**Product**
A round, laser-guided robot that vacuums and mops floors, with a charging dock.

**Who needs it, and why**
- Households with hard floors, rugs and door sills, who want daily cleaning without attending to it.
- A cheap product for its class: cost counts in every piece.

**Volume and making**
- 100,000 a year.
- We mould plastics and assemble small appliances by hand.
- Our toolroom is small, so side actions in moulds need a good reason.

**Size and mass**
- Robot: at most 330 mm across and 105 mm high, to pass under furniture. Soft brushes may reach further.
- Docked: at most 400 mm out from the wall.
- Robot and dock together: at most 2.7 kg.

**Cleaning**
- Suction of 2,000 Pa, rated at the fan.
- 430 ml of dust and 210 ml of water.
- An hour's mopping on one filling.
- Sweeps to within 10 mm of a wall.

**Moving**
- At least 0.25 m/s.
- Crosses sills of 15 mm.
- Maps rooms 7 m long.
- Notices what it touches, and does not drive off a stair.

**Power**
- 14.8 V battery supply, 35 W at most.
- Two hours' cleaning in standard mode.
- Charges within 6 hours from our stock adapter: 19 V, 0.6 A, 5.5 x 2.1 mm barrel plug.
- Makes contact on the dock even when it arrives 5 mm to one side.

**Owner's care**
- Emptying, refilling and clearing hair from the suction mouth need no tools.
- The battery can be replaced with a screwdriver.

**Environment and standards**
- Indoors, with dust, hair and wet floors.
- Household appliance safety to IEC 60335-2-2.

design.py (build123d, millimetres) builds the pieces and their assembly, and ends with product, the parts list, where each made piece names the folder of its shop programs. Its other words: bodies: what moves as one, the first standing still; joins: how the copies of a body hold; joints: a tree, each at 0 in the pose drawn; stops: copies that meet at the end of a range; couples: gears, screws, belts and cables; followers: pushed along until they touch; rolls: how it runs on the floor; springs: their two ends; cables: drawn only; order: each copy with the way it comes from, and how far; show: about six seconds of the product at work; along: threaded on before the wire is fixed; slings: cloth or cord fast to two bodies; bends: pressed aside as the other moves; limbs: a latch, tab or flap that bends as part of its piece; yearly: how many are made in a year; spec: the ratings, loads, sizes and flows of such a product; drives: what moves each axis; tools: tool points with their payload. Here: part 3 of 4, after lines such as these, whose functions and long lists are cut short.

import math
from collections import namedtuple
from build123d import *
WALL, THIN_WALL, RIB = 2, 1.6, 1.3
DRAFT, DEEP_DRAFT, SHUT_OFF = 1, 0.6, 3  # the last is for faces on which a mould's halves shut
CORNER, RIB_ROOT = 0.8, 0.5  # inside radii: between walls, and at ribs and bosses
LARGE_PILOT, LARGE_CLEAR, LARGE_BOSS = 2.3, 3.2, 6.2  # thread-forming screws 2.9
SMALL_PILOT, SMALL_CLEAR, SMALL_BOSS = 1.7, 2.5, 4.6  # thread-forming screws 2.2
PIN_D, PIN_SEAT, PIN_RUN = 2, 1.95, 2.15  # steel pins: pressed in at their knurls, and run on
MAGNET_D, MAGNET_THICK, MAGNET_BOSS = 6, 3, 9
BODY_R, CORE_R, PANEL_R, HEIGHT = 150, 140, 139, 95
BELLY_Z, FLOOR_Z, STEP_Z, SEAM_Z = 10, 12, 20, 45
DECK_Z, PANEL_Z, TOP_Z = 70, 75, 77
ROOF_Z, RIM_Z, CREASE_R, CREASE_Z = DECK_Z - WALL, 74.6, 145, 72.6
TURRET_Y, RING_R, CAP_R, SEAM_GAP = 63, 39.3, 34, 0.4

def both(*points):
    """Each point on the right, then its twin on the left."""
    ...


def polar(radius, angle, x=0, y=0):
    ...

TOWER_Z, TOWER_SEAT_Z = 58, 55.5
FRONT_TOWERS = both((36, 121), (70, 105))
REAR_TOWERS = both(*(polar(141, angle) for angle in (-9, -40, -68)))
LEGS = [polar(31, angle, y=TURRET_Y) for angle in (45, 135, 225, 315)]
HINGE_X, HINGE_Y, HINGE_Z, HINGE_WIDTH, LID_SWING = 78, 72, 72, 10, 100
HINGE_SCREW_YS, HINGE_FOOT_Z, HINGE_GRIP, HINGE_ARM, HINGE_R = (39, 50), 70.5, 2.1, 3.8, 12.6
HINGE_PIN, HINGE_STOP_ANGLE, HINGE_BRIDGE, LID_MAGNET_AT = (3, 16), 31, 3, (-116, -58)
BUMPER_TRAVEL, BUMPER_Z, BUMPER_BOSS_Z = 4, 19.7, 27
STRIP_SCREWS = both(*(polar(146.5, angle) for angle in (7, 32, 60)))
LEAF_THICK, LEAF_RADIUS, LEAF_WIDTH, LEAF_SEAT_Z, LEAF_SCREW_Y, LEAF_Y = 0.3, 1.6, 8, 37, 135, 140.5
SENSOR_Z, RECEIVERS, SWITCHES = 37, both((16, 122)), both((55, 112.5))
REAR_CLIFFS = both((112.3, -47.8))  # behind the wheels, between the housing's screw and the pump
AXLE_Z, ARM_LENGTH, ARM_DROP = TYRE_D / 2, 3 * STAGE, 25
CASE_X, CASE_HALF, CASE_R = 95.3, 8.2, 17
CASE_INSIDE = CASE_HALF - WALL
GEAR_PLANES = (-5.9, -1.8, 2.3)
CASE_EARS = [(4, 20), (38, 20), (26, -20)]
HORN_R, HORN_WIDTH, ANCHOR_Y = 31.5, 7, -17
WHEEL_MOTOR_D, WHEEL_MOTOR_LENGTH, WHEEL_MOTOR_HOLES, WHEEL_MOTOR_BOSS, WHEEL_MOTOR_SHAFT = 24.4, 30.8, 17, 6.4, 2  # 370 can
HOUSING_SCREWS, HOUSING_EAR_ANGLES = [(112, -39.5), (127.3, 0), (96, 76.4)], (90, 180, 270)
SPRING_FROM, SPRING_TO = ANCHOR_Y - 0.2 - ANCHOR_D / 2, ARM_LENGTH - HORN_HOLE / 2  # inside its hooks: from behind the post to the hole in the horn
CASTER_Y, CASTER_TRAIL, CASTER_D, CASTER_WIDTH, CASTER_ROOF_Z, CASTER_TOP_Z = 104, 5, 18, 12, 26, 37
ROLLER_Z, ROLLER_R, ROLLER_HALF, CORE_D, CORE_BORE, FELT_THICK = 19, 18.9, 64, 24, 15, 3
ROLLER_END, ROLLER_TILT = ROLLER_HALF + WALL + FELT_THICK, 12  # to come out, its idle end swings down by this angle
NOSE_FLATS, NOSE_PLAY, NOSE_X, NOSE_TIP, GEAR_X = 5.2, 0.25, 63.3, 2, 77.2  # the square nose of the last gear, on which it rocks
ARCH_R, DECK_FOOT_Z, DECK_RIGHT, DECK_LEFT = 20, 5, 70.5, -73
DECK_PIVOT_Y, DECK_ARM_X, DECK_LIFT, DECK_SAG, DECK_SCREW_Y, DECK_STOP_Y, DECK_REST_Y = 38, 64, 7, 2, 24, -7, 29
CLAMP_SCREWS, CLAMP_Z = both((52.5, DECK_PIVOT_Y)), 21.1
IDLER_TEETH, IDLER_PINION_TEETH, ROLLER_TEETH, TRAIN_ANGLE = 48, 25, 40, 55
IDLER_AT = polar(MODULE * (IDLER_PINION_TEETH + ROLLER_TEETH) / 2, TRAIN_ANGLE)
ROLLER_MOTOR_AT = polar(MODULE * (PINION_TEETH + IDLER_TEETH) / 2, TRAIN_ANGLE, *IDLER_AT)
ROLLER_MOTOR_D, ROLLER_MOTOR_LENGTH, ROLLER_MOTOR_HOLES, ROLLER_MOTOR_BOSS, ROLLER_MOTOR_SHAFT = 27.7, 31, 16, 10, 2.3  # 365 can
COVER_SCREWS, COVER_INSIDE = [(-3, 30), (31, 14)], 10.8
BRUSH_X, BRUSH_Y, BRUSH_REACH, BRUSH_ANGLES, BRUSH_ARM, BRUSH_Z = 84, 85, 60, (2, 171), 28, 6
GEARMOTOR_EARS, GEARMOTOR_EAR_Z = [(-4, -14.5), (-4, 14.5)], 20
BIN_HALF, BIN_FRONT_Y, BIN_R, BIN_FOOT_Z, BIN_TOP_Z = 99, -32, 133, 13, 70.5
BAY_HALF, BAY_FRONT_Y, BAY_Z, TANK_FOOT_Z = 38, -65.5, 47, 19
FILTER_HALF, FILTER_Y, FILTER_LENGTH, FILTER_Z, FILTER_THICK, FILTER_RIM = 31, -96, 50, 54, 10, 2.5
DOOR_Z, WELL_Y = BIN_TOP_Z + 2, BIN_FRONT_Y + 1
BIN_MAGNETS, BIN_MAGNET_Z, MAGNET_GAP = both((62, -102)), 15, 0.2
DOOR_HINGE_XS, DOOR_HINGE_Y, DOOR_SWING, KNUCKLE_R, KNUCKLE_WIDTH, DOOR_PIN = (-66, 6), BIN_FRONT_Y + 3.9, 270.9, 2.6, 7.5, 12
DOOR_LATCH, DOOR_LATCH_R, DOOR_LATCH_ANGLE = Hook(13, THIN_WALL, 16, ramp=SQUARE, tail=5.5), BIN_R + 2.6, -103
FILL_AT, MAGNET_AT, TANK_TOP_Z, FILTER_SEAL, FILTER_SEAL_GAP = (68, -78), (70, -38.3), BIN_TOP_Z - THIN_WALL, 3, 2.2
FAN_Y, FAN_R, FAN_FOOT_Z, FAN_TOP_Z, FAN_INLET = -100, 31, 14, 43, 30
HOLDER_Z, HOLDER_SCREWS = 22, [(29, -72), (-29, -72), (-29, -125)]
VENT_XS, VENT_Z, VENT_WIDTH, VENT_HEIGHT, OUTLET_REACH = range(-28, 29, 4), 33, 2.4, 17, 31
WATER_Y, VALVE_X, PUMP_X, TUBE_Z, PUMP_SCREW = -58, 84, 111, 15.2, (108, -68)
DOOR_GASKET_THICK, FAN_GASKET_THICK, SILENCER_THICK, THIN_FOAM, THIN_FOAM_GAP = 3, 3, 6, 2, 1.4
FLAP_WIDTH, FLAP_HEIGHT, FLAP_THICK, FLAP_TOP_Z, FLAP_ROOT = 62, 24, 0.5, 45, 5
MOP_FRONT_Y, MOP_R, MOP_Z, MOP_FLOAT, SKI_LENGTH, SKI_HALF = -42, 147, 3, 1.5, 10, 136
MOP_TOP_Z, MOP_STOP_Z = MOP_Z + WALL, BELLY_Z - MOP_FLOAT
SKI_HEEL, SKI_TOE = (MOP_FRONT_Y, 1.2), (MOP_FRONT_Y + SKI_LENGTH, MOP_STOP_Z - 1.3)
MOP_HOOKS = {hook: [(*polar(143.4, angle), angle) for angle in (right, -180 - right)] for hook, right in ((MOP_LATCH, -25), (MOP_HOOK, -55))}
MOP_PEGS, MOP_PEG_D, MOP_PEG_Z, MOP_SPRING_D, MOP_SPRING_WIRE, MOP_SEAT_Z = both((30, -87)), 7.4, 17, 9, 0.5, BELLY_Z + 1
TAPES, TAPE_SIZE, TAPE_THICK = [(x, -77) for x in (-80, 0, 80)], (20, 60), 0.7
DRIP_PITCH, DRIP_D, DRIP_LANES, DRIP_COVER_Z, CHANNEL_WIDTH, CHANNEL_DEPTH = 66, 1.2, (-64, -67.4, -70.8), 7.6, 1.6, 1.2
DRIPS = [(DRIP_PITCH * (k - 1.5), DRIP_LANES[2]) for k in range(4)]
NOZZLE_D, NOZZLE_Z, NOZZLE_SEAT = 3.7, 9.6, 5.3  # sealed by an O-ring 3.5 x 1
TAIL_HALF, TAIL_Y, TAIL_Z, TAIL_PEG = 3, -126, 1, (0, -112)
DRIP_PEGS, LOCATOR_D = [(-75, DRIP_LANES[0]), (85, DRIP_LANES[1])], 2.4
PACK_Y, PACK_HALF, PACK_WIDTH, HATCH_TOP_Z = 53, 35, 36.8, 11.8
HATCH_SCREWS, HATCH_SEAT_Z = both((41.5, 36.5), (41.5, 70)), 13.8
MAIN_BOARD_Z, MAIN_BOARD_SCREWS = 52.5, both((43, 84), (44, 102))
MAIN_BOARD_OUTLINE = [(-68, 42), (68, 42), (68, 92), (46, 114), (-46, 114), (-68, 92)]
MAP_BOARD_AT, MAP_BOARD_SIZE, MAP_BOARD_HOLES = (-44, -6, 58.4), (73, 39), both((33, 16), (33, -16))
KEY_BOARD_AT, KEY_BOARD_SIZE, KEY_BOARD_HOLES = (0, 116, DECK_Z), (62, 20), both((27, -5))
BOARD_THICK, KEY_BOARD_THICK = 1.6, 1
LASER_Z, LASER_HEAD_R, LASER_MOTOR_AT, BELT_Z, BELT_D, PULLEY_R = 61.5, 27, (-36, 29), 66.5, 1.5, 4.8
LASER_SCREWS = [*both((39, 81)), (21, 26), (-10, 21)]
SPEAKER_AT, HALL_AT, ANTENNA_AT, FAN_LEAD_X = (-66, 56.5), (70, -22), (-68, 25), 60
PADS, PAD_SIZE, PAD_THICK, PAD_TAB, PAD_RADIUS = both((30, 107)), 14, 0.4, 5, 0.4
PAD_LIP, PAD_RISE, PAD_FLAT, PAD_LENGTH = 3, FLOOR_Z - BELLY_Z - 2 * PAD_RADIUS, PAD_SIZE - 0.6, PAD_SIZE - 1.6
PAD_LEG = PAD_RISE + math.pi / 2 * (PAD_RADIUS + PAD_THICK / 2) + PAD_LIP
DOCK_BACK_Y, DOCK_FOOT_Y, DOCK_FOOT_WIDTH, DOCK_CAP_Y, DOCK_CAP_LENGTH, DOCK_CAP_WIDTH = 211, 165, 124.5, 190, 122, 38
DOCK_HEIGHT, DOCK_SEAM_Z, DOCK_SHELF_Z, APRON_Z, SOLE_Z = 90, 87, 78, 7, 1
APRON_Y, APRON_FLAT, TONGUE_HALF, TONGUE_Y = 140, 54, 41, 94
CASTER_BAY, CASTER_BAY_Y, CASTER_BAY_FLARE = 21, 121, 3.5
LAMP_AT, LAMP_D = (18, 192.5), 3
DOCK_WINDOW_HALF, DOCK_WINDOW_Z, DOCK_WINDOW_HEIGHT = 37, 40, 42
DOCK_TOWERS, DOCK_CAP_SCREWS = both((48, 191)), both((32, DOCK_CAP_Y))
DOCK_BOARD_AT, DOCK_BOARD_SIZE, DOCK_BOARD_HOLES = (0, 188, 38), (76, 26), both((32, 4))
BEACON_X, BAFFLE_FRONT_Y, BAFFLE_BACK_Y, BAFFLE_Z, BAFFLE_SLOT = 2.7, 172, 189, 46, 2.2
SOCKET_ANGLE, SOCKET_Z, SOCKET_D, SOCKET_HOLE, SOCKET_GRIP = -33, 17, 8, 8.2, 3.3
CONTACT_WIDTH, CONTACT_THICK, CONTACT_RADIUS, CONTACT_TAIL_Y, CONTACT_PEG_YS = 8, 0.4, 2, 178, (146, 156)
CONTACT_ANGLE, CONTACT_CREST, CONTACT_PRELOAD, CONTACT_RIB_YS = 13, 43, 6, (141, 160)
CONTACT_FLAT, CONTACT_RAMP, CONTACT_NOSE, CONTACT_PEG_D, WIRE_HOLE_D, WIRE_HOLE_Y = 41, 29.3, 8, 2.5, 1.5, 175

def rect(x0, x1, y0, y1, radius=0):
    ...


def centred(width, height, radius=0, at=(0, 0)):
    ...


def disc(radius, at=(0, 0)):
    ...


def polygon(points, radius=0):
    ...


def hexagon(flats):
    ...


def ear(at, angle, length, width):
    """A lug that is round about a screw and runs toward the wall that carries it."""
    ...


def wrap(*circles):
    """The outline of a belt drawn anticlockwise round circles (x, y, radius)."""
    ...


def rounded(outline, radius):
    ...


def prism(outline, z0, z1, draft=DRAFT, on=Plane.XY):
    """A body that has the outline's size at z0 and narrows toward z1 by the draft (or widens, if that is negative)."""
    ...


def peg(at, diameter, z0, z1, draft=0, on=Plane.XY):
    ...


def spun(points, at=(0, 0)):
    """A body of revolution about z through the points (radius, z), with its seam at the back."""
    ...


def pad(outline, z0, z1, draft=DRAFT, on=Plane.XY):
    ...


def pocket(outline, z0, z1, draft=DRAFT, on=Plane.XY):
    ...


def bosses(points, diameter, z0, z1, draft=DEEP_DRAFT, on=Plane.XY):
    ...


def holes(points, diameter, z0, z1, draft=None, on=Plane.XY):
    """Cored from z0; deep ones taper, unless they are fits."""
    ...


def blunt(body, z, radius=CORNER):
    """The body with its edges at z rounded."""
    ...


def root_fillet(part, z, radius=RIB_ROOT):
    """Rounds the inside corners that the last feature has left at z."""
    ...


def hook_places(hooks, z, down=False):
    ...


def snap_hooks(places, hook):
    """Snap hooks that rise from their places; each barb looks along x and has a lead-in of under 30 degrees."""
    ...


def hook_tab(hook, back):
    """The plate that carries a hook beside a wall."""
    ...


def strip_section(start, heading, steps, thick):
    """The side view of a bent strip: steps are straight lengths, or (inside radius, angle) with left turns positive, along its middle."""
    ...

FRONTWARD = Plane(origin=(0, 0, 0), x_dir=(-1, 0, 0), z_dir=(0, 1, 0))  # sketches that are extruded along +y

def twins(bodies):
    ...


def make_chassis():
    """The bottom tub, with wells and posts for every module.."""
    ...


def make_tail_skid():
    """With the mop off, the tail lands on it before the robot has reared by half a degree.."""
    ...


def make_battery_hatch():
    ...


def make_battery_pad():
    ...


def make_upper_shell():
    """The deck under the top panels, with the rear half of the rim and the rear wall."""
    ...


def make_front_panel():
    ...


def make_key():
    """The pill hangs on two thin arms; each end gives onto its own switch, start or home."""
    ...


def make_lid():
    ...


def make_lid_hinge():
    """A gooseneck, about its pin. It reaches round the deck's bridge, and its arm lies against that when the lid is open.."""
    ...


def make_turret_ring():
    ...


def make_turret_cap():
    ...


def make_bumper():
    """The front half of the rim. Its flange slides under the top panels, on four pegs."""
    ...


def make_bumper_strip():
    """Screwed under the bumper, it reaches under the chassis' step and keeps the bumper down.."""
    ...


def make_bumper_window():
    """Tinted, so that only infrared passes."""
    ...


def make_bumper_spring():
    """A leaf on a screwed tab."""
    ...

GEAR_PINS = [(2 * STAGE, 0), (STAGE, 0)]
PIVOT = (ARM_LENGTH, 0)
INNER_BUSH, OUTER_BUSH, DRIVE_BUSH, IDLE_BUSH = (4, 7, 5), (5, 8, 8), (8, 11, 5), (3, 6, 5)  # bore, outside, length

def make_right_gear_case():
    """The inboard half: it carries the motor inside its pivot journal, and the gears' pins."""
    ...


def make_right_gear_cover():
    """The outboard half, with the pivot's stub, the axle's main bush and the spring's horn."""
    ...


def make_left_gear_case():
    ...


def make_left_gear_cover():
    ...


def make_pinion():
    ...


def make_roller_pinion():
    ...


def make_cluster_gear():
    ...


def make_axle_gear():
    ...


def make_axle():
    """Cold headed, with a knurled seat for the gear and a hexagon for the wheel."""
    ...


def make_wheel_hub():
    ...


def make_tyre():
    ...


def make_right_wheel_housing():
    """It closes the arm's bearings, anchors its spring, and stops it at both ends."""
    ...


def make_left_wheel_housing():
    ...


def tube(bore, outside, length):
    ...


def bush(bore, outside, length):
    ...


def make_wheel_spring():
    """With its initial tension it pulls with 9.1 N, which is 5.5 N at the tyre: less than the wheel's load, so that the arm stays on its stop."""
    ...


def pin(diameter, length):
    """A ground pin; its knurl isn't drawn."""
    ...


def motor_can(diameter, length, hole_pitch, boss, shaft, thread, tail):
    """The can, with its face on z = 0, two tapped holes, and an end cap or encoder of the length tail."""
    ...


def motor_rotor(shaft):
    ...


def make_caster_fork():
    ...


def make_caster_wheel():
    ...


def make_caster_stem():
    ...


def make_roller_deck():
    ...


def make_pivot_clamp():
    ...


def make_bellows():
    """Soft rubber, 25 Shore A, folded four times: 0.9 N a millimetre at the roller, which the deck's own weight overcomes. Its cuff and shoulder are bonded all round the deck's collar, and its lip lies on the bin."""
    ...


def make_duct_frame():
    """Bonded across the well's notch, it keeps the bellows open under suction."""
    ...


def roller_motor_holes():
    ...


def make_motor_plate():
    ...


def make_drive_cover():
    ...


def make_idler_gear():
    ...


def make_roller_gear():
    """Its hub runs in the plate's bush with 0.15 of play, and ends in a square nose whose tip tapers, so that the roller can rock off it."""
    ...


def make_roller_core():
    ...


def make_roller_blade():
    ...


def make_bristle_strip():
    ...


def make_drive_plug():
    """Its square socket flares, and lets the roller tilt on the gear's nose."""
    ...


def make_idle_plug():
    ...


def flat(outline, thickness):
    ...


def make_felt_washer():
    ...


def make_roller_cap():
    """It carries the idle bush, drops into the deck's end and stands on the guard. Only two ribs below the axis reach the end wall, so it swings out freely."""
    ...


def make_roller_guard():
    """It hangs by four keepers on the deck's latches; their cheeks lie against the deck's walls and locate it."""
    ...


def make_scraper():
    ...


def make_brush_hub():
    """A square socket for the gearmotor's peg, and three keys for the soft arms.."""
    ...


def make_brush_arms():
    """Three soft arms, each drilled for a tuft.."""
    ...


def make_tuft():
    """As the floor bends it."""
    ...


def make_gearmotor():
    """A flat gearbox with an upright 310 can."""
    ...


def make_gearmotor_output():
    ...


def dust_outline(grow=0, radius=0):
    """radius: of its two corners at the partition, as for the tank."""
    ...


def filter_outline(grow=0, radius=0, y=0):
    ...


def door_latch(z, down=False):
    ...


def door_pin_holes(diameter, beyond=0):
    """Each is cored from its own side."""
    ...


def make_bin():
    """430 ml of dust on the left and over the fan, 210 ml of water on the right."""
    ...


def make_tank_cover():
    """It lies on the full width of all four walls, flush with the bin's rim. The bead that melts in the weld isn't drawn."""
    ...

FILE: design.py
def make_bin_door():
    """Hinged at the front and latched at the back, it carries the bin by its two grips. A push of 4 N on the latch's tip frees it, and it folds right back against the bin's front."""
    grips, top = [centred(18, 24, 5, (x, -52)) for x in (-22, 6)], DOOR_Z + THIN_WALL
    back, front = DOOR_HINGE_Y - KNUCKLE_R, DOOR_HINGE_Y + KNUCKLE_R
    neck = polygon([(back, BIN_TOP_Z), (front, BIN_TOP_Z), (front, DOOR_Z), (front - THIN_WALL, top), (BIN_FRONT_Y - 1, top), (BIN_FRONT_Y - 1, DOOR_Z), (back, DOOR_Z)])
    knuckle = disc(KNUCKLE_R, (DOOR_HINGE_Y, BIN_TOP_Z)) + neck
    with BuildPart() as part:
        pad(dust_outline(), DOOR_Z, top, 0)
        pad(dust_outline(-4.4, 1 + RIB), DOOR_Z, DOOR_Z - 6, DEEP_DRAFT)  # a rib that stiffens it, inside the gasket
        root_fillet(part, DOOR_Z)
        add(blunt(prism(dust_outline(-4.4 - RIB, 1), DOOR_Z, DOOR_Z - 6, -DEEP_DRAFT), DOOR_Z, RIB_ROOT), mode=Mode.SUBTRACT)
        add(twins([prism(centred(RIB, 30, at=(FILTER_HALF - FILTER_RIM / 2, FILTER_Y)), DOOR_Z, FILTER_Z + FILTER_THICK, DEEP_DRAFT)]))  # they seat the filter
        root_fillet(part, DOOR_Z)
        add([blunt(prism(grip, DOOR_Z, DOOR_Z - 12, 3), DOOR_Z - 12, CORNER + THIN_WALL) for grip in grips])
        root_fillet(part, DOOR_Z, CORNER)
        add([blunt(prism(centred(15, 21, 3.5, (x, -52)), top, DOOR_Z - 10.4, 3), DOOR_Z - 10.4) for x in (-22, 6)], mode=Mode.SUBTRACT)
        add([prism(knuckle, x - KNUCKLE_WIDTH / 2, x + KNUCKLE_WIDTH / 2, 0, Plane.YZ) for x in DOOR_HINGE_XS])
        add(door_pin_holes(PIN_RUN), mode=Mode.SUBTRACT)
        add(hook_tab(DOOR_LATCH, -4).moved(door_latch(DOOR_Z, down=True)))
        snap_hooks([door_latch(DOOR_Z, down=True)], DOOR_LATCH)
    return part.part


def door_gasket_outline():
    return dust_outline(-0.3) - dust_outline(-3.8)


def make_door_gasket():
    return flat(door_gasket_outline(), DOOR_GASKET_THICK)


def flap_outline():
    return rect(-FLAP_WIDTH / 2, FLAP_WIDTH / 2, -FLAP_HEIGHT, 0, 2)


def make_flap():
    return flat(flap_outline(), FLAP_THICK)


def make_tank_plug():
    with BuildPart() as part:
        pad(wrap((0, 0, 9), (13, 0, 3)), 0, 1.4, 0)
        add(spun([(0, 0), (7.3, 0), (7.3, -1.8), (7.6, -2.3), (6.8, -4), (0, -4)]))  # its bead springs out under the cover
        holes([(0, 0)], 10.6, -4, 0)
        holes([(0, 0)], 1.3, 0, 1.4)  # vent
    return part.part


def make_tank_valve():
    with BuildPart() as part:
        add(spun([(1.35, -1), (5, -1), (5, 0), (3.75, 0), (3.75, THIN_WALL), (4.1, THIN_WALL), (3.2, 2.8), (1.35, 2.8)]))
    return part.part


def make_filter():
    with BuildPart() as part:
        pad(filter_outline(), 0, FILTER_THICK, 0)
        add([prism(centred(3.6, FILTER_LENGTH - 2 * FILTER_RIM, at=(4.8 * (k - 5.5), 0)), 0, FILTER_THICK, 0) for k in range(12)], mode=Mode.SUBTRACT)
    return part.part


def filter_gasket_outline():
    return filter_outline(FILTER_SEAL, 2.5) - filter_outline()


def make_filter_gasket():
    """A collar round the filter: squeezed by 28% in the frame, it seals, and keeps the filter in while the bin is tipped."""
    return flat(filter_gasket_outline(), FILTER_SEAL)


def scroll_outline(grow=0, reach=OUTLET_REACH):
    return disc(FAN_R + grow) + rect(8 - grow, FAN_R + grow, -reach, 0)


def make_fan():
    with BuildPart() as part:
        bosses([(0, 0)], 36, FAN_FOOT_Z, 25, 0)
        pad(scroll_outline(), 25, FAN_TOP_Z - 1, 0)
        bosses([(0, 0)], FAN_INLET + 5, FAN_TOP_Z - 1, FAN_TOP_Z, 0)
        pocket(scroll_outline(-1.5, OUTLET_REACH + 2), 26.5, FAN_TOP_Z - 2.5, 0)
        holes([(0, 0)], FAN_INLET, FAN_TOP_Z, 30, 0)
        holes([(0, 0)], 3.06, 26.5, 16, 0)
    return part.part


def make_impeller():
    with BuildPart() as part:
        bosses([(0, 0)], 3, 16.1, 27, 0)
        bosses([(0, 0)], 52, 26.8, 28, 0)
        bosses([(0, 0)], 9, 28, 33, 25)
        add([prism(Rot(0, 0, 40 * k) * Pos(13, 0) * Rot(0, 0, 45) * rect(0, 14.6, -0.4, 0.4), 28, FAN_TOP_Z - 3, 0) for k in range(9)])
    return part.part


def make_fan_mount():
    with BuildPart() as part:
        bosses([(0, 0)], 42, FLOOR_Z, FAN_FOOT_Z + 3, 0)
        pad(rect(-23.5, -20, -2, 2), FLOOR_Z, FLOOR_Z + 2.5, 0)  # key
        holes([(0, 0)], 35.8, FAN_FOOT_Z + 3, FAN_FOOT_Z - 0.6, 0)
        holes([(0, 0)], 24, FLOOR_Z, FAN_FOOT_Z)
        bosses([polar(15, 60 * k) for k in range(6)], 3, FAN_FOOT_Z - 0.6, FAN_FOOT_Z + 0.3)  # pips, which the holder squeezes
    return part.part


def exhaust_outline(grow, reach):
    """The scroll, and the chamber that spreads its air over all the vents."""
    return Pos(0, FAN_Y) * (scroll_outline(grow, reach) + rect(-FAN_R - grow, FAN_R + grow, -reach, grow - 37.6))


def within_rear_wall():
    return peg((0, 0), 2 * BODY_R - 4.6, HOLDER_Z, SEAM_Z, SHUT_OFF)


def holder_room():
    return blunt(prism(exhaust_outline(0.6, 52), HOLDER_Z, FAN_TOP_Z, DEEP_DRAFT), FAN_TOP_Z)


def make_fan_holder():
    """It presses the fan onto its mount, and runs on to the vents as the exhaust duct."""
    with BuildPart() as part:
        add(blunt(prism(exhaust_outline(2.2, 52), HOLDER_Z, FAN_TOP_Z + 1.8, DEEP_DRAFT), FAN_TOP_Z + 1.8, CORNER + THIN_WALL) & within_rear_wall())
        add([prism(ear((x, y), math.degrees(math.atan2(FAN_Y - y, -x)), 9, 6.6), HOLDER_Z, HOLDER_Z + WALL, 0) for x, y in HOLDER_SCREWS])
        add(holder_room(), mode=Mode.SUBTRACT)
        inlet = disc(FAN_INLET / 2, (0, FAN_Y)) - [centred(THIN_WALL, 2 * FAN_INLET, at=(k * (FAN_INLET + THIN_WALL) / 6, FAN_Y)) for k in range(-2, 3)]  # five bars keep fingers out while the bin is away
        pocket(inlet, FAN_TOP_Z, FAN_TOP_Z + 1.8, 0)
        holes(HOLDER_SCREWS, LARGE_CLEAR, HOLDER_Z, HOLDER_Z + WALL)
    return part.part


def fan_gasket_outline():
    return disc(FAN_INLET / 2 + 6) - disc(FAN_INLET / 2)


def make_fan_gasket():
    return flat(fan_gasket_outline(), FAN_GASKET_THICK)


def silencer_outline():
    return centred(24.2, 21, 1) - centred(18, 15, 2)


def make_silencer():
    return flat(silencer_outline(), SILENCER_THICK)


def make_pump():
    """The head is at the foot: water comes in at the barb and leaves by the nozzle."""
    ear_at = (PUMP_SCREW[0] - PUMP_X, PUMP_SCREW[1] - WATER_Y)
    with BuildPart() as part:
        bosses([(0, 0)], 12, FLOOR_Z, 28, 0)
        pad(disc(6) & centred(12, 10), 28, 43, 0)
        pad(ear(ear_at, math.degrees(math.atan2(-ear_at[1], -ear_at[0])), 6, 5.4), 20, 22, 0)
        bosses([(0, 0)], NOZZLE_D, FLOOR_Z, NOZZLE_Z, 0)
        bosses([(0, TUBE_Z)], 2.8, -5, -12, 0, Plane.YZ)
        holes([ear_at], SMALL_CLEAR, 20, 22)
        holes([(0, 0)], 1.6, NOZZLE_Z, TUBE_Z + 1, 0)
        holes([(0, TUBE_Z)], 1.6, -12, 0, 0, Plane.YZ)
    return part.part


def make_spigot():
    with BuildPart() as part:
        bosses([(0, 0)], 6, FLOOR_Z, 17.8, 0)
        bosses([(0, 0)], 4, FLOOR_Z, BELLY_Z, 0)
        bosses([(0, 0)], 4.8, BELLY_Z, BELLY_Z - 1.5, 25)
        pocket(centred(6, 1.2), BELLY_Z - 1.5, FLOOR_Z, 0)  # a split peg with a barb
        bosses([(0, 0)], 3, 17.8, 22, 0)
        bosses([(0, TUBE_Z)], 2.8, 2, 9, 0, Plane.YZ)
        holes([(0, 0)], 1.6, 22, TUBE_Z - 1, 0)
        holes([(0, TUBE_Z)], 1.6, 9, 0, 0, Plane.YZ)
    return part.part


def make_nozzle_ring():
    with BuildPart() as part:
        Torus(2.25, 0.5)
    return part.part


def drip_channels():
    """The pump's stream is led to the middle and halved twice, so that the way to each of the four outlets is equally long."""
    feed, middle, last = DRIP_LANES
    runs = [((PUMP_X, WATER_Y), (PUMP_X, feed)), ((PUMP_X, feed), (0, feed)), ((0, feed), (0, middle)), ((-DRIP_PITCH, middle), (DRIP_PITCH, middle)),
            *(((x, middle), (x, last)) for x in (-DRIP_PITCH, DRIP_PITCH)), DRIPS[:2], DRIPS[2:]]
    with BuildSketch() as sketch:
        add([wrap((*start, CHANNEL_WIDTH / 2), (*end, CHANNEL_WIDTH / 2)) for start, end in runs])
        add(disc(NOZZLE_D / 2 + 0.2, (PUMP_X, WATER_Y)))
    return sketch.sketch


def make_drip_cover():
    """Welded under the belly, which closes its channels; its edges are bevelled for sills. The beads that melt in the weld aren't drawn."""
    front, back, end = DRIP_LANES[0] + 2.2, DRIP_LANES[2] - 3, DRIPS[-1][0] + 3
    outline = polygon([(-end, back), (end, back), (PUMP_X + 2, front - 4.2), (PUMP_X + 3.5, WATER_Y + 3.5), (PUMP_X - 3.5, WATER_Y + 3.5), (PUMP_X - 3.5, front), (-end, front)])
    with BuildPart() as part:
        pad(outline, DRIP_COVER_Z, BELLY_Z, -30)
        pocket(rect(-150, -end, -150, 0), DRIP_COVER_Z, BELLY_Z, 0)  # a square end for the gate
        pocket(drip_channels(), BELLY_Z, BELLY_Z - CHANNEL_DEPTH, 0)
        bosses(DRIP_PEGS, LOCATOR_D, BELLY_Z, FLOOR_Z - 0.4)
        bosses(DRIPS, 4, DRIP_COVER_Z, DRIP_COVER_Z - 1.2, 25)
        holes(DRIPS, DRIP_D, DRIP_COVER_Z - 1.2, BELLY_Z - CHANNEL_DEPTH, 0)
    return part.part


def cliff_windows(front_y, grow=0):
    """What the rear cliff sensors look through."""
    return [rect(x - 8 - grow, x + 8 + grow, y - 4 - grow, front_y) for x, y in REAR_CLIFFS]


def mop_outline(inset=0):
    """With windows for the tail skid and the rear cliff sensors."""
    return rounded(disc(MOP_R - inset) & rect(-150, 150, -150, MOP_FRONT_Y - inset), 4) - [rect(-TAIL_HALF - 1.5, TAIL_HALF + 1.5, TAIL_Y - 8, TAIL_Y + 16, 2), *cliff_windows(MOP_FRONT_Y - 2.2)]


def mop_hooks():
    return [(hook_places(hooks, MOP_TOP_Z), hook) for hook, hooks in MOP_HOOKS.items()]


def ski():
    """The plate's front edge rises to ride over sills, and dips to shield the cloth's edge."""
    heel, toe = SKI_HEEL, SKI_TOE
    side = [heel, toe, (toe[0], MOP_STOP_Z), (toe[0] - 1.5, MOP_STOP_Z), (toe[0] - 7, MOP_TOP_Z), (MOP_FRONT_Y - 1.2, MOP_TOP_Z), (MOP_FRONT_Y - 1.2, heel[1])]
    return prism(polygon(side), -SKI_HALF, SKI_HALF, 0, Plane.YZ)


def make_mop_plate():
    """It floats on two pegs and springs, which press the cloth on the floor. Squeezed in with 9 N, the two side latches let go, and the rear hooks follow at a pull."""
    with BuildPart() as part:
        pad(mop_outline(), MOP_Z, MOP_TOP_Z, 0)
        add(ski())
        root_fillet(part, MOP_Z)
        pad((disc(118) - disc(116.8)) & (rect(-88, -10, -150, 0) + rect(10, 88, -150, 0)), MOP_TOP_Z, MOP_STOP_Z)
        root_fillet(part, MOP_TOP_Z)
        add([prism(centred(TAPE_SIZE[0] + 3.6, TAPE_SIZE[1] + 3.6, 2, at), MOP_TOP_Z, MOP_Z + 2 * TAPE_THICK + 1.5, 0) for at in TAPES])
        add([prism(centred(TAPE_SIZE[0] + 0.6, TAPE_SIZE[1] + 0.6, 0.5, at), MOP_Z, MOP_Z + 2 * TAPE_THICK, 0) for at in TAPES], mode=Mode.SUBTRACT)
        holes(DRIPS, 6, MOP_Z, MOP_TOP_Z)
        bosses(MOP_PEGS, MOP_PEG_D, MOP_TOP_Z, MOP_PEG_Z - 1.2)
        bosses(MOP_PEGS, MOP_PEG_D - 0.25, MOP_PEG_Z - 1.2, MOP_PEG_Z, 25)
        bosses(MOP_PEGS, MOP_SPRING_D - 2 * MOP_SPRING_WIRE + 0.08, MOP_TOP_Z, MOP_TOP_Z + 0.8, 0)  # it grips the spring's end coil
        root_fillet(part, MOP_TOP_Z + 0.8, 0.3)
        holes(MOP_PEGS, MOP_PEG_D - 3.4, MOP_PEG_Z, MOP_TOP_Z)
        for places, hook in mop_hooks():
            snap_hooks(places, hook)
    return part.part


def make_mop_spring():
    """1.2 N each; with the mop's own weight, the cloth is pressed with 3 N."""
    return tube(MOP_SPRING_D - 2 * MOP_SPRING_WIRE, MOP_SPRING_D, MOP_SEAT_Z - MOP_TOP_Z)


def cloth_outline():
    return mop_outline(1.8) - cliff_windows(MOP_FRONT_Y, 1)  # notches, as no strip of cloth would last ahead of the windows


def make_mop_cloth():
    return flat(cloth_outline(), MOP_Z)


# ---------------------------------------------------------------- electrics
def board(outline, screws, hole, thickness):
    with BuildPart() as part:
        extrude(outline, thickness)
        holes(screws, hole, 0, thickness)
    return part.part

def make_main_board():
    return board(polygon(MAIN_BOARD_OUTLINE), MAIN_BOARD_SCREWS, 3.2, BOARD_THICK)


def make_mapping_board():
    return board(centred(*MAP_BOARD_SIZE), MAP_BOARD_HOLES, 2.4, BOARD_THICK)


def make_key_board():
    return board(centred(*KEY_BOARD_SIZE), KEY_BOARD_HOLES, 2.4, KEY_BOARD_THICK)


def make_dock_board():
    return board(centred(*DOCK_BOARD_SIZE) - ear((0, BAFFLE_BACK_Y - DOCK_BOARD_AT[1]), -90, DOCK_BOARD_SIZE[1], BAFFLE_SLOT), DOCK_BOARD_HOLES, 2.4, BOARD_THICK)


def make_battery():
    """Four 18650 cells, two by two, in a sleeve with the protection board at one end."""
    quarter = PACK_WIDTH / 4
    with BuildPart() as part:
        add([peg((way * quarter, level * quarter), 2 * quarter, -PACK_HALF, PACK_HALF - 4, on=Plane.YZ) for way in (1, -1) for level in (1, -1)])
        pad(centred(PACK_WIDTH - 3, PACK_WIDTH - 3, quarter - 1.5), -PACK_HALF, PACK_HALF, 0, Plane.YZ)
    return part.part


LASER_BEARING, LASER_BEARING_Z = (25, 37, 7), 67  # 6805


def make_laser_base():
    with BuildPart() as part:
        front_right, front_left, rear_right, rear_left = ((*at, 4) for at in LASER_SCREWS)
        pad(wrap(rear_right, front_right, (0, TURRET_Y, 33), front_left, (*LASER_MOTOR_AT, 14), rear_left), LASER_Z, 65, 0)
        bosses(LASER_SCREWS, 5.5, 65, ROOF_Z, 0)
        bosses([LASER_MOTOR_AT], 24.4, LASER_Z, LASER_Z - 9.5, 0)
        bosses([(0, TURRET_Y)], 28, 65, LASER_BEARING_Z, 0)
        bosses([(0, TURRET_Y)], LASER_BEARING[0], LASER_BEARING_Z, LASER_BEARING_Z + LASER_BEARING[2], 0)
        holes([(0, TURRET_Y)], 18, LASER_Z, 75, 0)
        holes(LASER_SCREWS, 2.5, ROOF_Z, 62.5, 0)
        holes([LASER_MOTOR_AT], 2.06, 65, 53, 0)
    return part.part


def make_laser_head():
    with BuildPart() as part:
        bosses([(0, 0)], 2 * LASER_HEAD_R, 65.3, 91.5, 0)
        fillet(part.edges().group_by(Axis.Z)[-1], 2)
        pocket(disc(30) - disc(LASER_HEAD_R - BELT_D / 2), BELT_Z - BELT_D / 2 - 0.1, BELT_Z + BELT_D / 2 + 0.1, 0)
        holes([(0, 0)], LASER_BEARING[1], 65.3, LASER_BEARING_Z + LASER_BEARING[2], 0)
        holes([(0, 0)], 33, 70, 76, 0)
        holes([(-13, 83.5), (13, 83.5)], 9, 30, 18, 0, FRONTWARD)  # laser and lens
    return part.part


def make_laser_pulley():
    with BuildPart() as part:
        bosses([(0, 0)], 2, 53.1, 65.3, 0)
        bosses([(0, 0)], 2 * PULLEY_R + BELT_D, 65.3, 67.7, 0)
        pocket(disc(8) - disc(PULLEY_R), BELT_Z - BELT_D / 2 - 0.1, BELT_Z + BELT_D / 2 + 0.1, 0)
    return part.part


def make_laser_belt():
    way = lambda grow: wrap((0, TURRET_Y, LASER_HEAD_R - BELT_D / 2 + grow), (*LASER_MOTOR_AT, PULLEY_R + grow))
    return flat(way(BELT_D) - way(0), BELT_D)


def make_cliff_sensor():
    with BuildPart() as part:
        pad(centred(15, 7), BELLY_Z - 0.8, 21, 0)
        pad(centred(18, 7), FLOOR_Z, FLOOR_Z + 1, 0)
        pad(centred(5, 8.2), BELLY_Z, BELLY_Z - 0.8, 30)  # barbs
        holes(both((4, 0)), 4, BELLY_Z - 0.8, BELLY_Z + 1)
    return part.part


def wall_sensor(width, depth, snout):
    """A body on a screwed ear at the origin, with a snout that lies in a notch of the chassis' wall."""
    pad(rect(-width / 2, width / 2, 3.5, depth), 0, 6.5, 0)
    pad(rect(-2.9, 2.9, depth, snout), 0, 6.5, 0)
    pad(ear((0, 0), 90, 4, 5.4), 0, WALL, 0)
    holes([(0, 0)], SMALL_CLEAR, 0, WALL)


def make_dock_receiver():
    with BuildPart() as part:
        wall_sensor(9, 13, 16.8)
        holes([(0, 3.5)], 3.6, 16.8, 10, 0, FRONTWARD)
    return part.part


PLUNGER_Z, PLUNGER_TIP = 3.3, 24.6


def make_bumper_switch():
    with BuildPart() as part:
        wall_sensor(8, 11, 14.5)
        holes([(0, PLUNGER_Z)], 2.6, 14.5, 4.5, 0, FRONTWARD)
    return part.part


def make_switch_plunger():
    with BuildPart() as part:
        bosses([(0, PLUNGER_Z)], 2.5, 9.2, PLUNGER_TIP, 0, FRONTWARD)
        fillet(part.edges().group_by(Axis.Y)[-1], 1.1)
    return part.part


def make_speaker():
    with BuildPart() as part:
        bosses([(0, 0)], 28, 0, -3, 0)
        bosses([(0, 0)], 15, -3, -6, 0)
        holes([(0, 0)], 23, 0, -1.5, 60)
    return part.part


def make_tank_sensor():
    with BuildPart() as part:
        pad(rect(-5, 5, -7.5, 3.5, 1), 0, -THIN_WALL, 0)
        pad(rect(-2, 2, -7, -4.5), 0, 1.4, 0)
        holes([(0, 0)], SMALL_CLEAR, 0, -THIN_WALL)
    return part.part


def charging_pad(clinched):
    side = [(PAD_RADIUS, 90), PAD_RISE, (PAD_RADIUS, 90), PAD_LIP] if clinched else [(PAD_RADIUS, 90), PAD_LEG]
    with BuildPart() as part:
        tab = prism(strip_section((0, -PAD_THICK / 2), 0, [PAD_FLAT / 2, *side], PAD_THICK), -PAD_TAB / 2, PAD_TAB / 2, 0, Plane.YZ)
        add([tab, tab.mirror(Plane.XZ)])
        pad(centred(PAD_SIZE, PAD_LENGTH, 1), -PAD_THICK, 0, 0)
    return part.part


def make_charging_pad():
    """Its tabs go up through the floor and are clinched over it."""
    return charging_pad(True)


def screw(thread, length, head, height, tip):
    with BuildPart() as part:
        add(spun([(0, -length), (tip[0] / 2, -length), (thread / 2, tip[1] - length), (thread / 2, 0), (head / 2, 0), (head / 2, 0.5 * height), (0.32 * head, height), (0, height)]))
        pocket(centred(0.5 * head, 0.12 * head) + centred(0.12 * head, 0.5 * head), height, 0.4 * height, 0)
    return part.part


# ---------------------------------------------------------------- dock
DOCK_LEAN = math.degrees(math.atan2(DOCK_CAP_Y - DOCK_CAP_WIDTH / 2 - DOCK_FOOT_Y, DOCK_SEAM_Z - SOLE_Z))
DOCK_WALL, SOLE_TOP_Z, DOCK_TOWER_Z = 1.8, SOLE_Z + THIN_WALL, DOCK_SHELF_Z - 9


def tower_outline(z, inset=0):
    f = (z - SOLE_Z) / (DOCK_SEAM_Z - SOLE_Z)
    mix = lambda foot, top: foot + f * (top - foot)
    half, front, back = mix(DOCK_FOOT_WIDTH, DOCK_CAP_LENGTH) / 2, mix(DOCK_FOOT_Y, DOCK_CAP_Y - DOCK_CAP_WIDTH / 2), mix(DOCK_BACK_Y, DOCK_CAP_Y + DOCK_CAP_WIDTH / 2)
    return rect(inset - half, half - inset, front + inset, back - inset, mix(20, 18.8) - inset)


def tower(z0, z1, inset=0):
    return Solid.make_loft([tower_outline(z, inset).face().outer_wire().moved(Pos(0, 0, z)) for z in (z0, z1)], ruled=True)


def apron_outline(inset=0, half=DOCK_FOOT_WIDTH / 2 - 0.3):
    """The plate under the robot's nose. Its tongue passes between the side brushes' hubs, and has a flared bay in which the caster can swivel."""
    right = [(CASTER_BAY + inset, CASTER_BAY_Y + inset), (CASTER_BAY + inset, CASTER_Y + inset / 6), (CASTER_BAY + CASTER_BAY_FLARE + 0.7 * inset, TONGUE_Y + inset), (TONGUE_HALF - inset, TONGUE_Y + inset), (TONGUE_HALF - inset, APRON_Y + inset), (half, APRON_Y + inset), (half, 186)]
    return polygon(right + [(-x, y) for x, y in right[::-1]], 1.5)


def apron_slopes(drop=0):
    return twins([prism(ear((APRON_FLAT + 25, 152), -90, 40, 50), APRON_Z - drop, SOLE_Z - drop, 62)])


def dock_window_opening(beyond=0):
    return prism(centred(2 * DOCK_WINDOW_HALF + 0.5, DOCK_WINDOW_HEIGHT + 0.5, 3, (0, DOCK_WINDOW_Z)), DOCK_FOOT_Y + 7, DOCK_FOOT_Y - beyond, -DEEP_DRAFT, FRONTWARD)


SOCKET_SEAT = Plane(origin=(*polar(19.9, SOCKET_ANGLE, 42.3, 186), SOCKET_Z), x_dir=(*polar(1, SOCKET_ANGLE + 90), 0), z_dir=(*polar(1, SOCKET_ANGLE), math.tan(math.radians(DRAFT))))


def dock_shell(drilled):
    with BuildPart() as part:
        pad(apron_outline(), SOLE_Z, APRON_Z)
        add(apron_slopes(), mode=Mode.SUBTRACT)
        cove = [(APRON_Z - 0.5, 157.5), (APRON_Z + 0.9, 162), (APRON_Z + 4, 164.7), (APRON_Z + 9, 166.4)]
        add([tower(SOLE_Z, DOCK_SEAM_Z), Solid.make_loft([rect(-53, 53, y, 204, 16).face().outer_wire().moved(Pos(0, 0, z)) for z, y in cove])])
        # the inside, with a shelf for the cap and the sole
        under_apron = blunt(prism(apron_outline(DOCK_WALL, 58), SOLE_Z, APRON_Z - THIN_WALL), APRON_Z - THIN_WALL)
        add([blunt(tower(SOLE_Z, DOCK_SHELF_Z, DOCK_WALL), DOCK_SHELF_Z), under_apron - apron_slopes(THIN_WALL) - twins([prism(rect(APRON_FLAT + 5, 70, 130, 190), 0, 9, 0)])], mode=Mode.SUBTRACT)
        pocket(rect(-44, 44, 161.5, 185, 8), APRON_Z - THIN_WALL, APRON_Z + 5, 45)  # cores out the cove
        pocket(tower_outline(DOCK_SEAM_Z, THIN_WALL), DOCK_SEAM_Z, DOCK_SHELF_Z + WALL)
        root_fillet(part, DOCK_SHELF_Z + WALL, CORNER)
        bosses(DOCK_TOWERS, LARGE_BOSS, DOCK_TOWER_Z, DOCK_SHELF_Z, -DEEP_DRAFT)
        root_fillet(part, DOCK_SHELF_Z)
        holes(DOCK_TOWERS, LARGE_PILOT, DOCK_TOWER_Z, DOCK_SHELF_Z)
        holes(DOCK_CAP_SCREWS, SMALL_CLEAR, DOCK_SHELF_Z, DOCK_SHELF_Z + WALL)
        holes([LAMP_AT], LAMP_D + 1, DOCK_SHELF_Z, DOCK_SHELF_Z + WALL)
        add([prism(centred(CONTACT_WIDTH + 2, RIB, at=(x, y)), APRON_Z - THIN_WALL, SOLE_TOP_Z + CONTACT_THICK, 0) for x, _ in PADS for y in CONTACT_RIB_YS])
        add([prism(rect(x - 4.6, x + 4.6, 98, 131), APRON_Z - THIN_WALL, APRON_Z, 0) for x, _ in PADS], mode=Mode.SUBTRACT)
        add(prism(rect(-12, 12, -13, 70), -SOCKET_GRIP, 0, 0, SOCKET_SEAT) & tower(SOLE_Z, DOCK_SHELF_Z + 1, DOCK_WALL / 2))  # a flat for the socket's nut
        add(dock_window_opening(), mode=Mode.SUBTRACT)
        if drilled:
            holes([(0, 0)], SOCKET_HOLE, 1, -4, 0, SOCKET_SEAT)
    return part.part


def make_dock_shell():
    return dock_shell(True)


def make_dock_cap():
    with BuildPart() as part:
        pad(tower_outline(DOCK_SEAM_Z), DOCK_SEAM_Z, DOCK_HEIGHT)
        fillet(part.edges().group_by(Axis.Z)[-1], 0.6)
        pocket(tower_outline(DOCK_SEAM_Z, 1.6), DOCK_HEIGHT, DOCK_HEIGHT - 1.2, 68)  # dish
        pad(tower_outline(DOCK_SEAM_Z, 1.85) - tower_outline(DOCK_SEAM_Z, 3), DOCK_SEAM_Z, DOCK_SEAM_Z - 2, 0)
        bosses(DOCK_CAP_SCREWS, SMALL_BOSS, DOCK_SEAM_Z, DOCK_SHELF_Z + WALL)
        holes(DOCK_CAP_SCREWS, SMALL_PILOT, DOCK_SHELF_Z + WALL, DOCK_SEAM_Z)
        bosses([LAMP_AT], LAMP_D + 2.6, DOCK_SEAM_Z, DOCK_SEAM_Z - 4)
        holes([LAMP_AT], LAMP_D + 0.1, DOCK_SEAM_Z - 4, DOCK_HEIGHT, 0)
    return part.part


def make_dock_sole():
    board_screws = [(x, DOCK_BOARD_AT[1] + y) for x, y in DOCK_BOARD_HOLES]
    with BuildPart() as part:
        pad(tower_outline(SOLE_TOP_Z, DOCK_WALL + 0.25) + apron_outline(DOCK_WALL + 0.3, 57.6), SOLE_Z, SOLE_TOP_Z, 0)
        bosses(DOCK_TOWERS, 10.2, SOLE_TOP_Z, DOCK_TOWER_Z)
        holes(DOCK_TOWERS, 7.4, SOLE_Z, DOCK_TOWER_Z - 2.5)
        holes(DOCK_TOWERS, LARGE_CLEAR, DOCK_TOWER_Z - 2.5, DOCK_TOWER_Z)
        bosses(board_screws, 6.4, SOLE_TOP_Z, DOCK_BOARD_AT[2])
        holes(board_screws, SMALL_PILOT, DOCK_BOARD_AT[2], DOCK_BOARD_AT[2] - 7)
        holes(board_screws, 3.4, SOLE_Z, DOCK_BOARD_AT[2] - 9)
        pad(rect(-1, 1, BAFFLE_FRONT_Y, BAFFLE_BACK_Y), SOLE_TOP_Z, BAFFLE_Z, DEEP_DRAFT)  # it parts the two beams along the middle
        bosses([(x, y) for x, _ in PADS for y in CONTACT_PEG_YS], CONTACT_PEG_D - 0.1, SOLE_TOP_Z, APRON_Z - THIN_WALL, 0)
    return part.part


def make_dock_window():
    with BuildPart() as part:
        pad(centred(2 * DOCK_WINDOW_HALF + 6, DOCK_WINDOW_HEIGHT + 6, 4), 0, -1.2, 0)
        pad(centred(2 * DOCK_WINDOW_HALF, DOCK_WINDOW_HEIGHT, 3), 0, DOCK_WALL, 0)
        pocket(centred(2 * DOCK_WINDOW_HALF - 3.6, DOCK_WINDOW_HEIGHT - 3.6, 1.2), -1.2, 0, 0)
    return part.part


def make_dock_contact():
    """A leaf on two pegs, held down by the shell's ribs."""
    with BuildPart() as part:
        steps = [CONTACT_FLAT, (CONTACT_RADIUS, -CONTACT_ANGLE), CONTACT_RAMP, (CONTACT_RADIUS, CONTACT_CREST), CONTACT_NOSE]
        pad(strip_section((CONTACT_TAIL_Y, CONTACT_THICK / 2), 180, steps, CONTACT_THICK), -CONTACT_WIDTH / 2, CONTACT_WIDTH / 2, 0, Plane.YZ)
        holes([(0, y) for y in CONTACT_PEG_YS], CONTACT_PEG_D, 0, CONTACT_THICK)
        holes([(0, WIRE_HOLE_Y)], WIRE_HOLE_D, 0, CONTACT_THICK)
    return part.part


def make_dock_socket():
    """For a 5.5 x 2.1 barrel plug; M8 x 1."""
    with BuildPart() as part:
        bosses([(0, 0)], SOCKET_D, 0, -8, 0)
        bosses([(0, 0)], 6.5, -8, -13, 0)
        bosses([(0, 0)], 10, 0, 2, 0)
        holes([(0, 0)], 5.7, 2, -7.5, 0)
        bosses([(0, 0)], 2, -7.5, 0.5, 0)
    return part.part


def make_socket_nut():
    with BuildPart() as part:
        pad(hexagon(13), 0, 4, 0)
        add(spun([(SOCKET_D / 2, 0), (6.4, 0), (7.8, 0.8), (7.8, 3.2), (6.4, 4), (SOCKET_D / 2, 4)]), mode=Mode.INTERSECT)
    return part.part


# ---------------------------------------------------------------- places
SIDES = {"right": 1, "left": -1}
FLIP = Rot(180, 0, 0)
DRIVE = Plane.YZ.location * Pos(0, ROLLER_Z, DECK_RIGHT)
ROLLER = Plane.YZ.location * Pos(0, ROLLER_Z)
TRAIN = Rot(0, 0, TRAIN_ANGLE)
CASTER = Pos(0, CASTER_Y)
BRUSHES = [Pos(side * BRUSH_X, BRUSH_Y) * Rot(0, 0, angle) for side, angle in zip((1, -1), BRUSH_ANGLES)]
FLAP_Y = BIN_FRONT_Y - THIN_WALL - (BIN_TOP_Z - FLAP_TOP_Z) * math.tan(math.radians(DEEP_DRAFT))
DOCK_WINDOW_Y = DOCK_FOOT_Y + DOCK_WALL + (DOCK_WINDOW_Z - SOLE_Z) * math.tan(math.radians(DOCK_LEAN))
MAGNETS = [("Tank cover-1", (*MAGNET_AT, BIN_TOP_Z - MAGNET_THICK)),  # for the tank sensor; the others attract in pairs, with 6 N
           *(("Bin-1", (*at, BIN_MAGNET_Z)) for at in BIN_MAGNETS), *(("Chassis-1", (*at, BIN_MAGNET_Z - MAGNET_GAP - MAGNET_THICK)) for at in BIN_MAGNETS),
           ("Lid-1", (*LID_MAGNET_AT, DECK_Z + MAGNET_GAP)), ("Upper shell-1", (*LID_MAGNET_AT, DECK_Z - MAGNET_THICK))]


def on_well(y, lean):
    """Flat on a drafted face of the well's front wall."""
    return Pos(0, y, FLOOR_Z) * Rot(90 - lean, 0, 0) * Pos(0, -FLOOR_Z)


def case_place(side):
    return Plane.YZ.location * Pos(0, AXLE_Z, side * CASE_X)


def in_arms(*spots):
    """The same spots in the right arm and then in the left, with z outboard."""
    return [case_place(side) * Pos(x, y, side * z) * Rot(90 - 90 * side, 0, 0) for side in (1, -1) for x, y, z in spots]


def downward(points, z, about=(0, 0)):
    return [Pos(about[0] + x, about[1] + y, z) for x, y in points]


def upward(points, z, about=(0, 0)):
    return [place * FLIP for place in downward(points, z, about)]


def per_side(job, places):
    return {f"right {job}": places[:len(places) // 2], f"left {job}": places[len(places) // 2:]}


SCREWS = {
    "Large screw": {
        "shell": upward(FRONT_TOWERS + REAR_TOWERS, TOWER_SEAT_Z),
        "housings": downward(both(*HOUSING_SCREWS), AXLE_Z + WALL),
        "fan": downward(HOLDER_SCREWS, HOLDER_Z + WALL),
        "main board": downward(MAIN_BOARD_SCREWS, MAIN_BOARD_Z + BOARD_THICK),
        "dock sole": upward(DOCK_TOWERS, DOCK_TOWER_Z - 2.5)},
    "Small screw": {
        **per_side("case", [place * FLIP for place in in_arms(*((x, y, -WALL) for x, y in CASE_EARS))]),
        "drive cover": [DRIVE * Pos(*at) * FLIP for at in COVER_SCREWS],
        "motor plate": [DRIVE * Pos(*at, WALL) for at in both((DECK_SCREW_Y, 0))],
        "clamps": downward(CLAMP_SCREWS, CLAMP_Z + THIN_WALL),
        "gearmotors": downward(both(*((BRUSH_X + x, BRUSH_Y + y) for x, y in GEARMOTOR_EARS)), GEARMOTOR_EAR_Z + WALL),
        "sensors": downward(RECEIVERS + SWITCHES, SENSOR_Z + WALL) + downward([(0, LEAF_SCREW_Y)], LEAF_SEAT_Z + LEAF_THICK),
        "pump": downward([PUMP_SCREW], 22),
        "skid": downward([(0, TAIL_Y)], FLOOR_Z),
        "under deck": upward(MAP_BOARD_HOLES, MAP_BOARD_AT[2], MAP_BOARD_AT) + upward([HALL_AT], ROOF_Z - 5 - THIN_WALL),
        "key board": downward(KEY_BOARD_HOLES, DECK_Z + KEY_BOARD_THICK, KEY_BOARD_AT),
        "strip": upward(STRIP_SCREWS, BUMPER_Z - WALL),
        "hinges": upward(both(*((HINGE_X, y) for y in HINGE_SCREW_YS)), HINGE_FOOT_Z - HINGE_GRIP),
        "hatch": upward(HATCH_SCREWS, FLOOR_Z),
        "dock cap": upward(DOCK_CAP_SCREWS, DOCK_SHELF_Z),
        "dock board": downward(DOCK_BOARD_HOLES, DOCK_BOARD_AT[2] + BOARD_THICK, DOCK_BOARD_AT)},
    "Turret screw": {"turret": upward(LEGS, ROOF_Z)},
    "Wheel motor screw": per_side("motor", in_arms(*((ARM_LENGTH, way * WHEEL_MOTOR_HOLES / 2, -CASE_INSIDE) for way in (1, -1)))),
    "Machine screw": {"roller motor": [DRIVE * Pos(*at, WALL) for at in roller_motor_holes()], "laser": downward(LASER_SCREWS, DECK_Z)},
    "Brush screw": {"brushes": upward(both((BRUSH_X, BRUSH_Y)), 4.2)}}


def screw_copies(piece, shape):
    return [place * shape for places in SCREWS[piece].values() for place in places]


def screws(job):
    """The names of the screws that do one job."""
    piece = next(name for name, jobs in SCREWS.items() if job in jobs)
    jobs = [name for name, places in SCREWS[piece].items() for _ in places]
    return [f"{piece}-{k + 1}" for k, name in enumerate(jobs) if name == job]


def copies(shape, places):
    return [place * shape for place in places]


if __name__ == "__main__":
    roller_motor = DRIVE * Pos(*ROLLER_MOTOR_AT) * TRAIN
    motors = in_arms((*PIVOT, -CASE_HALF))
    turned = lambda place, *angles: [place * Rot(0, 0, angle) for angle in angles]
    assembly = Compound(children=[
        Location() * make_chassis(),  # Chassis-1
        Location() * make_upper_shell(),  # Upper shell-1
        Location() * make_front_panel(),  # Front panel-1
        Location() * make_key(),  # Key-1
        Location() * make_lid(),  # Lid-1
        *copies(make_lid_hinge(), [Plane.YZ.location * Pos(HINGE_Y, HINGE_Z, side * HINGE_X) for side in (1, -1)]),  # Lid hinge
        *copies(pin(*HINGE_PIN), [Plane.YZ.location * Pos(HINGE_Y, HINGE_Z, side * HINGE_X - HINGE_PIN[1] / 2) for side in (1, -1)]),  # Hinge pin
        Location() * make_turret_ring(),  # Turret ring-1
        Location() * make_turret_cap(),  # Turret cap-1
        Location() * make_bumper(),  # Bumper-1
        Location() * make_bumper_strip(),  # Bumper strip-1
        FRONTWARD.location * make_bumper_window(),  # Bumper window-1
        Location() * make_bumper_spring(),  # Bumper spring-1
        Location() * make_tail_skid(),  # Tail skid-1
        Location() * make_battery_hatch(),  # Battery hatch-1
        Pos(0, PACK_Y, HATCH_TOP_Z) * make_battery_pad(),  # Battery pad-1
        case_place(1) * make_right_gear_case(),  # Right gear case-1
        case_place(1) * make_right_gear_cover(),  # Right gear cover-1
        case_place(-1) * make_left_gear_case(),  # Left gear case-1
        case_place(-1) * make_left_gear_cover(),  # Left gear cover-1
        Location() * make_right_wheel_housing(),  # Right wheel housing-1
        Location() * make_left_wheel_housing(),  # Left wheel housing-1
        *copies(motor_can(WHEEL_MOTOR_D, WHEEL_MOTOR_LENGTH, WHEEL_MOTOR_HOLES, WHEEL_MOTOR_BOSS, WHEEL_MOTOR_SHAFT, 3, 6.2), motors),  # Wheel motor
        *copies(motor_rotor(WHEEL_MOTOR_SHAFT), motors),  # Wheel motor rotor
        *copies(make_pinion(), in_arms((*PIVOT, GEAR_PLANES[0]))),  # Pinion
        *copies(make_cluster_gear(), in_arms(*((*at, z) for at, z in zip(GEAR_PINS, GEAR_PLANES)))),  # Cluster gear
        *copies(pin(PIN_D, 16), in_arms(*((*at, -8) for at in GEAR_PINS))),  # Gear pin
        *copies(make_axle_gear(), in_arms((0, 0, GEAR_PLANES[2]))),  # Axle gear
        *copies(make_axle(), in_arms((0, 0, 0))),  # Axle
        *copies(bush(*INNER_BUSH), in_arms((0, 0, -2.2 - INNER_BUSH[2]))),  # Inner bush
        *copies(bush(*OUTER_BUSH), in_arms((0, 0, CASE_INSIDE))),  # Outer bush
        *copies(make_wheel_hub(), in_arms((0, 0, 0))),  # Wheel hub
        *copies(make_tyre(), in_arms((0, 0, 0))),  # Tyre
        *copies(make_wheel_spring(), [Pos(side * (CASE_X + 1.5), SPRING_FROM, AXLE_Z + HORN_R) * Rot(-90, 0, 0) for side in (1, -1)]),  # Wheel spring
        CASTER * make_caster_fork(),  # Caster fork-1
        CASTER * Pos(0, -CASTER_TRAIL, CASTER_D / 2) * Rot(0, 90, 0) * make_caster_wheel(),  # Caster wheel-1
        CASTER * Pos(-9, -CASTER_TRAIL, CASTER_D / 2) * Rot(0, 90, 0) * pin(PIN_D, 18),  # Caster pin-1
        CASTER * Pos(0, 0, CASTER_TOP_Z + 0.1) * make_caster_stem(),  # Caster stem-1
        Location() * make_roller_deck(),  # Roller deck-1
        *copies(make_pivot_clamp(), [Pos(x, y, CLAMP_Z) * Rot(0, 0, 180 * (x < 0)) for x, y in CLAMP_SCREWS]),  # Pivot clamp
        on_well(WELL_Y, DEEP_DRAFT) * Pos(0, 0, WELL_Y) * make_bellows(),  # Bellows-1
        on_well(WELL_Y + WALL, -DEEP_DRAFT) * Pos(0, 0, -THIN_WALL) * make_duct_frame(),  # Duct frame-1
        DRIVE * make_motor_plate(),  # Motor plate-1
        DRIVE * make_drive_cover(),  # Drive cover-1
        roller_motor * motor_can(ROLLER_MOTOR_D, ROLLER_MOTOR_LENGTH, ROLLER_MOTOR_HOLES, ROLLER_MOTOR_BOSS, ROLLER_MOTOR_SHAFT, 2.5, 3),  # Roller motor-1
        roller_motor * motor_rotor(ROLLER_MOTOR_SHAFT),  # Roller motor rotor-1
        roller_motor * Pos(0, 0, 2.4) * make_roller_pinion(),  # Roller pinion-1
        DRIVE * Pos(*IDLER_AT, 2.4) * TRAIN * make_idler_gear(),  # Idler gear-1
        DRIVE * Pos(*IDLER_AT, 0.2) * pin(PIN_D, 12),  # Idler pin-1
        ROLLER * Pos(0, 0, GEAR_X) * TRAIN * make_roller_gear(),  # Roller gear-1
        DRIVE * Pos(0, 0, -2.8) * bush(*DRIVE_BUSH),  # Drive bush-1
        ROLLER * TRAIN * make_roller_core(),  # Roller core-1
        *copies(make_roller_blade(), turned(ROLLER * TRAIN, 0, 120, 240)),  # Roller blade
        *copies(make_bristle_strip(), turned(ROLLER * TRAIN, 60, 180, 300)),  # Bristle strip
        ROLLER * TRAIN * Pos(0, 0, ROLLER_HALF) * make_drive_plug(),  # Drive plug-1
        ROLLER * TRAIN * FLIP * Pos(0, 0, ROLLER_HALF) * make_idle_plug(),  # Idle plug-1
        ROLLER * FLIP * Pos(0, 0, ROLLER_END + IDLE_BUSH[2] - 16) * pin(IDLE_BUSH[0], 16),  # Roller pin-1
        *copies(make_felt_washer(), [ROLLER * turn * Pos(0, 0, ROLLER_HALF + WALL) for turn in (Location(), FLIP)]),  # Felt washer
        ROLLER * Pos(0, 0, -ROLLER_END - 0.2) * make_roller_cap(),  # Roller cap-1
        ROLLER * FLIP * Pos(0, 0, ROLLER_END + 0.4) * bush(*IDLE_BUSH),  # Idle bush-1
        Location() * make_roller_guard(),  # Roller guard-1
        Plane.YZ.location * make_scraper(),  # Scraper-1
        *copies(make_gearmotor(), [Pos(BRUSH_X, BRUSH_Y), Pos(-BRUSH_X, BRUSH_Y) * Rot(0, 0, 180)]),  # Brush gearmotor
        *copies(make_gearmotor_output(), BRUSHES),  # Brush gearmotor output
        *copies(make_brush_hub(), BRUSHES),  # Brush hub
        *copies(make_brush_arms(), BRUSHES),  # Brush arms
        *copies(make_tuft(), [place for brush in BRUSHES for place in turned(brush, 0, 120, 240)]),  # Tuft
        Location() * make_bin(),  # Bin-1
        Location() * make_tank_cover(),  # Tank cover-1
        Location() * make_bin_door(),  # Bin door-1
        *copies(pin(PIN_D, DOOR_PIN), [Plane.YZ.location * Pos(DOOR_HINGE_Y, BIN_TOP_Z, x - DOOR_PIN / 2) for x in DOOR_HINGE_XS]),  # Door pin
        Pos(0, 0, DOOR_Z - DOOR_GASKET_THICK) * make_door_gasket(),  # Door gasket-1
        Pos(0, FLAP_Y, FLAP_TOP_Z) * Rot(90 - DEEP_DRAFT, 0, 0) * make_flap(),  # Flap-1
        Pos(0, FILTER_Y, FILTER_Z) * make_filter(),  # Filter-1
        Pos(0, FILTER_Y, FILTER_Z + 1.5) * make_filter_gasket(),  # Filter gasket-1
        Pos(*FILL_AT, BIN_TOP_Z) * Rot(0, 0, 90) * make_tank_plug(),  # Tank plug-1
        Pos(VALVE_X, WATER_Y, TANK_FOOT_Z) * make_tank_valve(),  # Tank valve-1
        *copies(peg((0, 0), MAGNET_D, 0, MAGNET_THICK), [Pos(*at) for _, at in MAGNETS]),  # Magnet
        Pos(0, FAN_Y) * make_fan(),  # Fan-1
        Pos(0, FAN_Y) * make_impeller(),  # Fan rotor-1
        Pos(0, FAN_Y) * make_fan_mount(),  # Fan mount-1
        Location() * make_fan_holder(),  # Fan holder-1
        Pos(0, FAN_Y, FAN_TOP_Z + 1.8) * make_fan_gasket(),  # Fan gasket-1

        Pos(FAN_R / 2 + 4, FAN_Y - OUTLET_REACH, (HOLDER_Z + FAN_TOP_Z) / 2) * Rot(90, 0, 0) * make_silencer(),  # Silencer-1
        Pos(PUMP_X, WATER_Y) * make_pump(),  # Pump-1
        Pos(VALVE_X, WATER_Y) * make_spigot(),  # Spigot-1
